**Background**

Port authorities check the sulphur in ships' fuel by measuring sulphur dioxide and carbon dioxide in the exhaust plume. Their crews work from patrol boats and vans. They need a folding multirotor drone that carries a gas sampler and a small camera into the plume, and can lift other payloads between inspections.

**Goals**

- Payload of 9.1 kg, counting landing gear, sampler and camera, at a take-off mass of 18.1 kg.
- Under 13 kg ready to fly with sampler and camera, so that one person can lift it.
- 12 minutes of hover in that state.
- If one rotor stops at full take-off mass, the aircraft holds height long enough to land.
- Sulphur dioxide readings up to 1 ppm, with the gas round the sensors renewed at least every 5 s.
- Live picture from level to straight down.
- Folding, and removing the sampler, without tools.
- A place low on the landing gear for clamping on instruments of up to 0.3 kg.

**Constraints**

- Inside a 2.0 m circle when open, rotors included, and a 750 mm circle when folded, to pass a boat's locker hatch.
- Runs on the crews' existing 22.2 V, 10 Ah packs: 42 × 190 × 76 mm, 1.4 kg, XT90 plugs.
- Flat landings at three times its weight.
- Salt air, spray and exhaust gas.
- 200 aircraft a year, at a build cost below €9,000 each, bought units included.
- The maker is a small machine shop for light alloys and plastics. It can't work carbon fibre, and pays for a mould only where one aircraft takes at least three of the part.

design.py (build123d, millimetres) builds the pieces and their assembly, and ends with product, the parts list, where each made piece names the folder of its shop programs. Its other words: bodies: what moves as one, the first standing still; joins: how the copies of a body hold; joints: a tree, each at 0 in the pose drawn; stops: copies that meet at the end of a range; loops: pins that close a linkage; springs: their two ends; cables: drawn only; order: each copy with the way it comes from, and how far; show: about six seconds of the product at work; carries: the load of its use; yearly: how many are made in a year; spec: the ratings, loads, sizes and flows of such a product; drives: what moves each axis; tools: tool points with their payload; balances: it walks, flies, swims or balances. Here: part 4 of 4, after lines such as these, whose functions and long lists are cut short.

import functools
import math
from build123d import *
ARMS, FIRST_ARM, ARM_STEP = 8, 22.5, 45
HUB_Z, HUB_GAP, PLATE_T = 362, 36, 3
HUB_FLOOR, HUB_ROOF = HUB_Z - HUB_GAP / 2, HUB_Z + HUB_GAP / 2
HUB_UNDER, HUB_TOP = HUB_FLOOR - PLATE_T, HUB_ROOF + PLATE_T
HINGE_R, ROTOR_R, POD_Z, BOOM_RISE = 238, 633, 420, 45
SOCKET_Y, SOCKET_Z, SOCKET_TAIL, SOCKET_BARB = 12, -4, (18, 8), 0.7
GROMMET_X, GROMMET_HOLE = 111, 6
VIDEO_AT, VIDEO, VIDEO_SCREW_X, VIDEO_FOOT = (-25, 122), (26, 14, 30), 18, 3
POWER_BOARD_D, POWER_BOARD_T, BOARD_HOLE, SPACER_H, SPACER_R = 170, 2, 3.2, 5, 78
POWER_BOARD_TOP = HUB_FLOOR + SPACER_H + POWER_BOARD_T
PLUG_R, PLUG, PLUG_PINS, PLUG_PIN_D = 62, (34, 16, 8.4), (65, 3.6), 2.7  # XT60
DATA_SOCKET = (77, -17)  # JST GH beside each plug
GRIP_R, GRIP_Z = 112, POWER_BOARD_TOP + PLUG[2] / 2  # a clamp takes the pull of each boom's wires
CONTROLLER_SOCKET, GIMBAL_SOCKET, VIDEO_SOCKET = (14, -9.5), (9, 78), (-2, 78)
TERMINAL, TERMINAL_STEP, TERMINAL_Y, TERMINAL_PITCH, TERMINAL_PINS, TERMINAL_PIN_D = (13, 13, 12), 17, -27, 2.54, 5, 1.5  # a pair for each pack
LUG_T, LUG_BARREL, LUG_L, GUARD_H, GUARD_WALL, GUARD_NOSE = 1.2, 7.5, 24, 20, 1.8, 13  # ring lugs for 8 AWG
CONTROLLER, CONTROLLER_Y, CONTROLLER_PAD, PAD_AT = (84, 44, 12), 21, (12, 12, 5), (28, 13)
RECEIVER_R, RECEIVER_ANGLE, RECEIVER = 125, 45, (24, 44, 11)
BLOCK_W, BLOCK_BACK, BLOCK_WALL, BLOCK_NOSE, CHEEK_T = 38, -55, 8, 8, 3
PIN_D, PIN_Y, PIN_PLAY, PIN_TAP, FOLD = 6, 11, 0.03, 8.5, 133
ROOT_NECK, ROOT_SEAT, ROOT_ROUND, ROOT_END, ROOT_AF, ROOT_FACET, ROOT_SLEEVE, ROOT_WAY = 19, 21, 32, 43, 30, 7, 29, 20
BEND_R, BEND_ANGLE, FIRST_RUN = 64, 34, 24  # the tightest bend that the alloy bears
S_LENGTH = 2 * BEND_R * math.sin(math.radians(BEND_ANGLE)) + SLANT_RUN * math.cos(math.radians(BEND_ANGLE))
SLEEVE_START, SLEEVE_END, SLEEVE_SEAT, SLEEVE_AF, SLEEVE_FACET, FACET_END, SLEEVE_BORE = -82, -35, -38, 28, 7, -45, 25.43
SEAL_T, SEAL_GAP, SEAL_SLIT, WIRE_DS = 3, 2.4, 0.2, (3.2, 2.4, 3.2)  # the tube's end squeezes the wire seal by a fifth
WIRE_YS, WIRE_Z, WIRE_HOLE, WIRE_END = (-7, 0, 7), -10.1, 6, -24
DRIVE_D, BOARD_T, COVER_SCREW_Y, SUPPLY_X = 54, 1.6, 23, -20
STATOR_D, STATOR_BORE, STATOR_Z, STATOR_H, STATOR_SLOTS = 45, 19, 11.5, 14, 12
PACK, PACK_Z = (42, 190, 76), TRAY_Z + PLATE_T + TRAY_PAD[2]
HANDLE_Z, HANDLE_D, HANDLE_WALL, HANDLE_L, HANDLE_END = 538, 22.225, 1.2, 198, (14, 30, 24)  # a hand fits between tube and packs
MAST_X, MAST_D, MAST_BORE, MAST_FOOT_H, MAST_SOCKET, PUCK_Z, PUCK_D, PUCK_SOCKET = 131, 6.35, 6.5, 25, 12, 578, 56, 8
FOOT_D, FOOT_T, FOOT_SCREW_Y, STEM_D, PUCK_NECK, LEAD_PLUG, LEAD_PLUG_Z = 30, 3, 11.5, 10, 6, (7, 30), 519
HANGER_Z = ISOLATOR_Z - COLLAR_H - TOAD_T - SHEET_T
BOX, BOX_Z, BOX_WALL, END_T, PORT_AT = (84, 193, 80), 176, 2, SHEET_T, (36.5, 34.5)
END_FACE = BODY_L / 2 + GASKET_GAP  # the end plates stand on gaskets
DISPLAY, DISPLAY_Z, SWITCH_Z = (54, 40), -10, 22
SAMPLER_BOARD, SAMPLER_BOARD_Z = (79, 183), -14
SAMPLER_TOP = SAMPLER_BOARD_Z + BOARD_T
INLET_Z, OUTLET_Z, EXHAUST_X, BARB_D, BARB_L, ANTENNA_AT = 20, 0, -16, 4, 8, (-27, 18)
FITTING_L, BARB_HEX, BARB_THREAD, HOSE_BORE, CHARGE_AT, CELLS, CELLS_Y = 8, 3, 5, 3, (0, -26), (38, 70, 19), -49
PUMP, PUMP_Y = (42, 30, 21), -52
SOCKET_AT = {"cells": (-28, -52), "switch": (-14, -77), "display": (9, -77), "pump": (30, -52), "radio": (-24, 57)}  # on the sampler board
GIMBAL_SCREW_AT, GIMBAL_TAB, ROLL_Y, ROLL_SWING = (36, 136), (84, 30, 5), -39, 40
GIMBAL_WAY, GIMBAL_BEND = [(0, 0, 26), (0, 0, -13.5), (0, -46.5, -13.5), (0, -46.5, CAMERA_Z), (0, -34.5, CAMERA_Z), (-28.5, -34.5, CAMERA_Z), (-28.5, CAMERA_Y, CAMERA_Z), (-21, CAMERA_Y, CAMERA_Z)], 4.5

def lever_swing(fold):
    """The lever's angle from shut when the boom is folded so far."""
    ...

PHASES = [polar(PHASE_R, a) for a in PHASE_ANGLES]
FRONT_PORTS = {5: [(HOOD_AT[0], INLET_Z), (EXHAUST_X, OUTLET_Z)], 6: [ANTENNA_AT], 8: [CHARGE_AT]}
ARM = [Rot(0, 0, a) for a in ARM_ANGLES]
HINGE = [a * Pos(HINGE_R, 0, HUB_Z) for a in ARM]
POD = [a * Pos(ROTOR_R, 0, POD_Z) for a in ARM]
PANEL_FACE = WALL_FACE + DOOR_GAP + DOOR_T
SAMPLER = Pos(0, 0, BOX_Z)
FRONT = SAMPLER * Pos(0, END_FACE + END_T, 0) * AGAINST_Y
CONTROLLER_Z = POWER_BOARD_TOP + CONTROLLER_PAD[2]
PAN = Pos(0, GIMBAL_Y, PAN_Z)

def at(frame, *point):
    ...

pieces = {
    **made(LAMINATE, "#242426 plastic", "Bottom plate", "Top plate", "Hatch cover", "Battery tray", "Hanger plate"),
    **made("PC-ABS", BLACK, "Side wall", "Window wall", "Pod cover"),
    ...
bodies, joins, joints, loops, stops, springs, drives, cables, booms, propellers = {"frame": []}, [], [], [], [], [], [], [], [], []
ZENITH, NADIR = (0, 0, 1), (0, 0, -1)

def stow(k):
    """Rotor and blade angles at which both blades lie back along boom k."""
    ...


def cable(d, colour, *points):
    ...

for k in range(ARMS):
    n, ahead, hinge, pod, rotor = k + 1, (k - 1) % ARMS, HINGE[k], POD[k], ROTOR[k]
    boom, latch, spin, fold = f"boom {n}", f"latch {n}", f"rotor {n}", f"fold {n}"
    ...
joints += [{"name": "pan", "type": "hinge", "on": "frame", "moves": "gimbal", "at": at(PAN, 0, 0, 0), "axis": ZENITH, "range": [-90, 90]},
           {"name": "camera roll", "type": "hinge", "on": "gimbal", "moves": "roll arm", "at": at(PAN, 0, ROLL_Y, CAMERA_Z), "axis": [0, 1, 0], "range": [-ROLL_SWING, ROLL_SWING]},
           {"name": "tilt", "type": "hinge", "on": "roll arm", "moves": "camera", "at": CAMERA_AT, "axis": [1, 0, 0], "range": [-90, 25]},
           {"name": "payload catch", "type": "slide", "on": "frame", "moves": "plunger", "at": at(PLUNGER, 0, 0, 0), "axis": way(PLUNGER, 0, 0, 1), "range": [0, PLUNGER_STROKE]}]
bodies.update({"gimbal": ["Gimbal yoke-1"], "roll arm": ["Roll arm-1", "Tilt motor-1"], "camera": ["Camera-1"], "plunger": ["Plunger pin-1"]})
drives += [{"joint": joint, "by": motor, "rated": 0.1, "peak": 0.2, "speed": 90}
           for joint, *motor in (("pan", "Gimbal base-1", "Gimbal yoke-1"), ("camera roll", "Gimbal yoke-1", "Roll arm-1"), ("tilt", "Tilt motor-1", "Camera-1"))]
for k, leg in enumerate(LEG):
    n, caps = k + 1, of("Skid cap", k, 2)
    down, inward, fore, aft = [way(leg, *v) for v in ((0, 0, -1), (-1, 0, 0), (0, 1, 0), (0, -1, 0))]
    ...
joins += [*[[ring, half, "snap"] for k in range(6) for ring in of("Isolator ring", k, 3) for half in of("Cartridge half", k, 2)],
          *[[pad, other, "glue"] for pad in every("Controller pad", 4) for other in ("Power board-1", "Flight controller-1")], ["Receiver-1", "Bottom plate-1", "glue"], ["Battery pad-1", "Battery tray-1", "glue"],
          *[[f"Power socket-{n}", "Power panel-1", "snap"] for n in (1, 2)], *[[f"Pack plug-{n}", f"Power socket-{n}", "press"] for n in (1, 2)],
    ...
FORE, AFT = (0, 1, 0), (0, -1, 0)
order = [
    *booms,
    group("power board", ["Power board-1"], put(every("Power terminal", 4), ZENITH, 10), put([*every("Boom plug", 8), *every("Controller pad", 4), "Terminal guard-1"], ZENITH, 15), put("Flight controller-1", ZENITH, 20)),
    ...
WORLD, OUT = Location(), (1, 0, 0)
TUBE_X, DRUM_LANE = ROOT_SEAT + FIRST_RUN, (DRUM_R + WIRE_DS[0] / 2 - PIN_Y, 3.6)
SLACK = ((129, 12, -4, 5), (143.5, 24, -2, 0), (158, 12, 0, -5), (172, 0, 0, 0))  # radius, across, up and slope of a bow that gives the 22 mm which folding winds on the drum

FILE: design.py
for k in range(ARMS):
    boom, arm, hinge, pod = f"boom {k + 1}", ARM[k], HINGE[k], POD[k]
    slant = hinge * Pos(TUBE_X + S_LENGTH / 2, 0, BOOM_RISE / 2) * Rot(0, -BEND_ANGLE, 0)
    starts = ([((PLUG_R + PLUG[0], PLUG_PINS[1], GRIP_Z), OUT)], [((DATA_SOCKET[0] + 2.5, DATA_SOCKET[1], POWER_BOARD_TOP + 2), OUT), ((PLUG_R + PLUG[0], -11, POWER_BOARD_TOP + 1), (1, 1, 0))],
              [((PLUG_R + PLUG[0], -PLUG_PINS[1], GRIP_Z), OUT)])
    for d, colour, start, lift, end in zip(WIRE_DS, ("red", "grey", "black"), starts, (2.8, -3.2, -0.4), WIRE_YS):
        y, z = DRUM_LANE[0], DRUM_LANE[1] + lift
        cable(d, colour, *[("frame", arm, *point) for point in start], *[("frame", arm, (GRIP_R + x, 0, GRIP_Z + lift), OUT) for x in (-3, 3)],
              *[("frame", arm, (r, across, HUB_Z + up + lift), (1, slope, 0)) for r, across, up, slope in SLACK], ("frame", hinge, (BLOCK_BACK, 0, lift), OUT), ("frame", hinge, (-1, y, z), OUT),
              (boom, hinge, (1, y, z), OUT), (boom, hinge, (ROOT_SEAT, y, z), OUT), (boom, hinge, (TUBE_X, 0, lift), OUT), (boom, slant, (0, 0, lift), OUT), (boom, hinge, (TUBE_X + S_LENGTH, 0, BOOM_RISE + lift), OUT),
              (boom, pod, (SLEEVE_SEAT - 8, end, WIRE_Z), OUT), (boom, pod, (SUPPLY_X - (6.5 if end else 3), end, WIRE_Z), OUT))
    for x, y in PHASES:
        cable(3.8, "black", (boom, pod, (x, y, 0), ZENITH), (boom, pod, (x, y, STATOR_Z - 2), ZENITH))

for side in (1, -1):
    x, rear, lead_x = side * SOCKET_Y, -PANEL_FACE, side * (MAST_X + LEAD_PLUG[0])
    for colour, pole in (("red", 1), ("black", -1)):
        cable(5.5, colour, ("frame", WORLD, (side * PACK[0] / 2 + pole * 6, -PACK[1] / 2, PACK_Z + 58), (0, -1, 0)), ("frame", WORLD, (x * 1.3 + pole * 5.5, -150, PACK_Z + 42), (0, -1, -0.8)),
              ("frame", WORLD, (x + pole * 5.5, rear - 14, PACK_Z + 5), NADIR), ("frame", WORLD, (x + pole * 5.5, rear - 6.5, HUB_Z + SOCKET_Z + 26), NADIR))
        cable(5.5, colour, ("frame", WORLD, (x + pole * 4.5, rear + 10, HUB_Z + SOCKET_Z), FORE),
              ("frame", WORLD, ((side + pole / 2) * TERMINAL_STEP, TERMINAL_Y - LUG_L + 2, POWER_BOARD_TOP + TERMINAL[2] + LUG_BARREL / 2 + 0.2), FORE))
    cable(3, "black", ("frame", WORLD, (side * (MAST_X + 22), 0, PUCK_Z + 5), (side, 0, -0.6)), ("frame", WORLD, (side * (MAST_X + 24), 0, PUCK_Z - 9), (-side, 0, -0.5)), ("frame", WORLD, (lead_x, 0, LEAD_PLUG_Z + LEAD_PLUG[1]), NADIR))
    cable(3, "black", ("frame", WORLD, (lead_x, 0, LEAD_PLUG_Z), NADIR), ("frame", WORLD, (side * MAST_X, -6, HUB_TOP + 55), (-side * 0.3, 0, -1)), ("frame", WORLD, (side * GROMMET_X, 0, HUB_TOP + 4), NADIR),
          ("frame", WORLD, (side * GROMMET_X, 0, HUB_ROOF - 3), NADIR), ("frame", WORLD, (side * (GROMMET_X - 13), 2, HUB_Z + 2), (-side, 0.2, 0)),
          ("frame", WORLD, (side * CONTROLLER[0] / 2, CONTROLLER_Y - 10, CONTROLLER_Z + 8), (-side, 0, 0)))
    cable(1.2, "grey", ("frame", WORLD, (side * CONTROLLER_SOCKET[0], CONTROLLER_Y - CONTROLLER[1] / 2, CONTROLLER_Z + 7), AFT), ("frame", WORLD, (side * CONTROLLER_SOCKET[0], CONTROLLER_SOCKET[1], POWER_BOARD_TOP + 2), NADIR))
cable(2.4, "grey", ("frame", Rot(0, 0, RECEIVER_ANGLE), (RECEIVER_R - RECEIVER[0] / 2, 0, HUB_FLOOR + 7), (-1, 0, 0)), ("frame", Rot(0, 0, RECEIVER_ANGLE), (SPACER_R, -9, HUB_Z + 4), (-1, 0, 0)),
      ("frame", WORLD, (CONTROLLER[0] / 2, CONTROLLER_Y + 10, CONTROLLER_Z + 8), (-1, 0, 0)))
GIMBAL_PORT, VIDEO_PORT = Pos(0, GIMBAL_SCREW_AT[1], HUB_UNDER), Pos(*VIDEO_AT, HUB_TOP)
cable(3, "black", ("frame", WORLD, (GIMBAL_SOCKET[0], GIMBAL_SOCKET[1] + 2.5, POWER_BOARD_TOP + 2), FORE), ("frame", GIMBAL_PORT, (3, -14, 19), FORE), ("frame", GIMBAL_PORT, (2, 0, 5), NADIR), ("frame", GIMBAL_PORT, (2, 0, 0), NADIR))
cable(2, "black", ("frame", GIMBAL_PORT, (-2, 0, 0), ZENITH), ("frame", VIDEO_PORT, (2, 0, 0), ZENITH))
cable(2, "red", ("frame", WORLD, (VIDEO_SOCKET[0], VIDEO_SOCKET[1] + 2.5, POWER_BOARD_TOP + 2), FORE), ("frame", VIDEO_PORT, (-2, 0, 0), ZENITH))
harness = [("frame", GIMBAL_PORT, (0, 0, -GIMBAL_TAB[2]), NADIR), ("frame", GIMBAL_PORT, (0, 7, -12), FORE), ("frame", PAN, (0, -5, GIMBAL_WAY[0][2] + 5), FORE)]
CARRIERS = ["frame", *["gimbal"] * 3, *["roll arm"] * 3, "camera"]
for start, end, first, second in zip(map(Vector, GIMBAL_WAY), map(Vector, GIMBAL_WAY[1:]), CARRIERS, CARRIERS[1:]):
    run = (end - start).normalized()
    harness += [(first, PAN, start + run * GIMBAL_BEND * (first != "frame"), run), (second, PAN, end - run * GIMBAL_BEND * (second != "camera"), run)]
cable(1.5, "black", *harness)
END_Y, TAIL_Y = END_FACE, END_FACE + END_T - FITTING_L
cable(2, "red", ("frame", SAMPLER, (CHARGE_AT[0], TAIL_Y, CHARGE_AT[1]), AFT), ("frame", SAMPLER, (8, CELLS_Y + CELLS[1] / 2, -28), AFT))
for d, colour, start, leave, socket in ((2, "red", (-CELLS[0] / 2, CELLS_Y, -28), (-1, 0, 0), "cells"), (1.6, "red", (0, -TAIL_Y, SWITCH_Z), FORE, "switch"), (1.2, "grey", (9, 2 - END_Y, 4), FORE, "display"),
                                        (1.6, "red", (19, PUMP_Y, 2), OUT, "pump"), (1.2, "black", (ANTENNA_AT[0], TAIL_Y, ANTENNA_AT[1]), AFT, "radio")):
    under = socket == "cells"
    cable(d, colour, ("frame", SAMPLER, start, leave), ("frame", SAMPLER, (*SOCKET_AT[socket], SAMPLER_BOARD_Z if under else SAMPLER_TOP), ZENITH if under else NADIR))

NUMBERS = range(1, ARMS + 1)
STOW_ALL = {name: value for k in range(ARMS) for name, value in stow(k).items()}
product = {
    "name": "Folding octocopter with exhaust gas sampler",
    "yearly": 200,
    "pieces": pieces, "bodies": bodies, "joins": joins, "joints": joints, "loops": loops, "stops": stops, "springs": springs, "drives": drives, "cables": cables, "order": order,
    "balances": True,
    # The airframe's rating; legs, sampler and camera count against it, as the take-off mass stays within 18.1 kg
    "tools": [{"on": "Coupling post-1", "at": [0, 0, HANGER_Z], "payload_kg": 9.1}],
    "carries": [{"on": ["Coupling post-1"], "newtons": 90}],
    "show": [{"move": {**{f"rotor {n}": 1080 for n in NUMBERS}, "pan": 60, "camera roll": 25, "tilt": -60}, "seconds": 2, "steady": True},
             {"move": {**{f"rotor {n}": 1800 + STOW_ALL[f"rotor {n}"] for n in NUMBERS}, "pan": -45, "camera roll": -25, "tilt": 0}, "seconds": 1.5},
             {"move": {**{name: value for name, value in STOW_ALL.items() if name.startswith("blade")}, "pan": 0, "camera roll": 0}, "seconds": 1},
             {"move": {f"latch {n}": lever_swing(FOLD) for n in NUMBERS}, "seconds": 2}],
    # Mass: 6.2 kg of airframe and 2.8 kg of packs, with an estimate of 2.6 kg for legs, sampler, camera and antennas
    "spec": {"grams": 11600, "volts": 22.2, "watts": 2600,
             "flows": [{"of": "air", "bar": 0.1, "in": at(FRONT, *FRONT_PORTS[5][0], -12), "out": at(FRONT, *FRONT_PORTS[5][1], -2), "bore": 2}],
             "loads": [{"on": "Motor pod-1", "newtons": 41, "way": ZENITH, "at": at(POD[0], 0, 0, 0)}, {"on": "Handle tube-1", "newtons": 178, "way": ZENITH, "at": [0, 0, HANDLE_Z]}]},
}
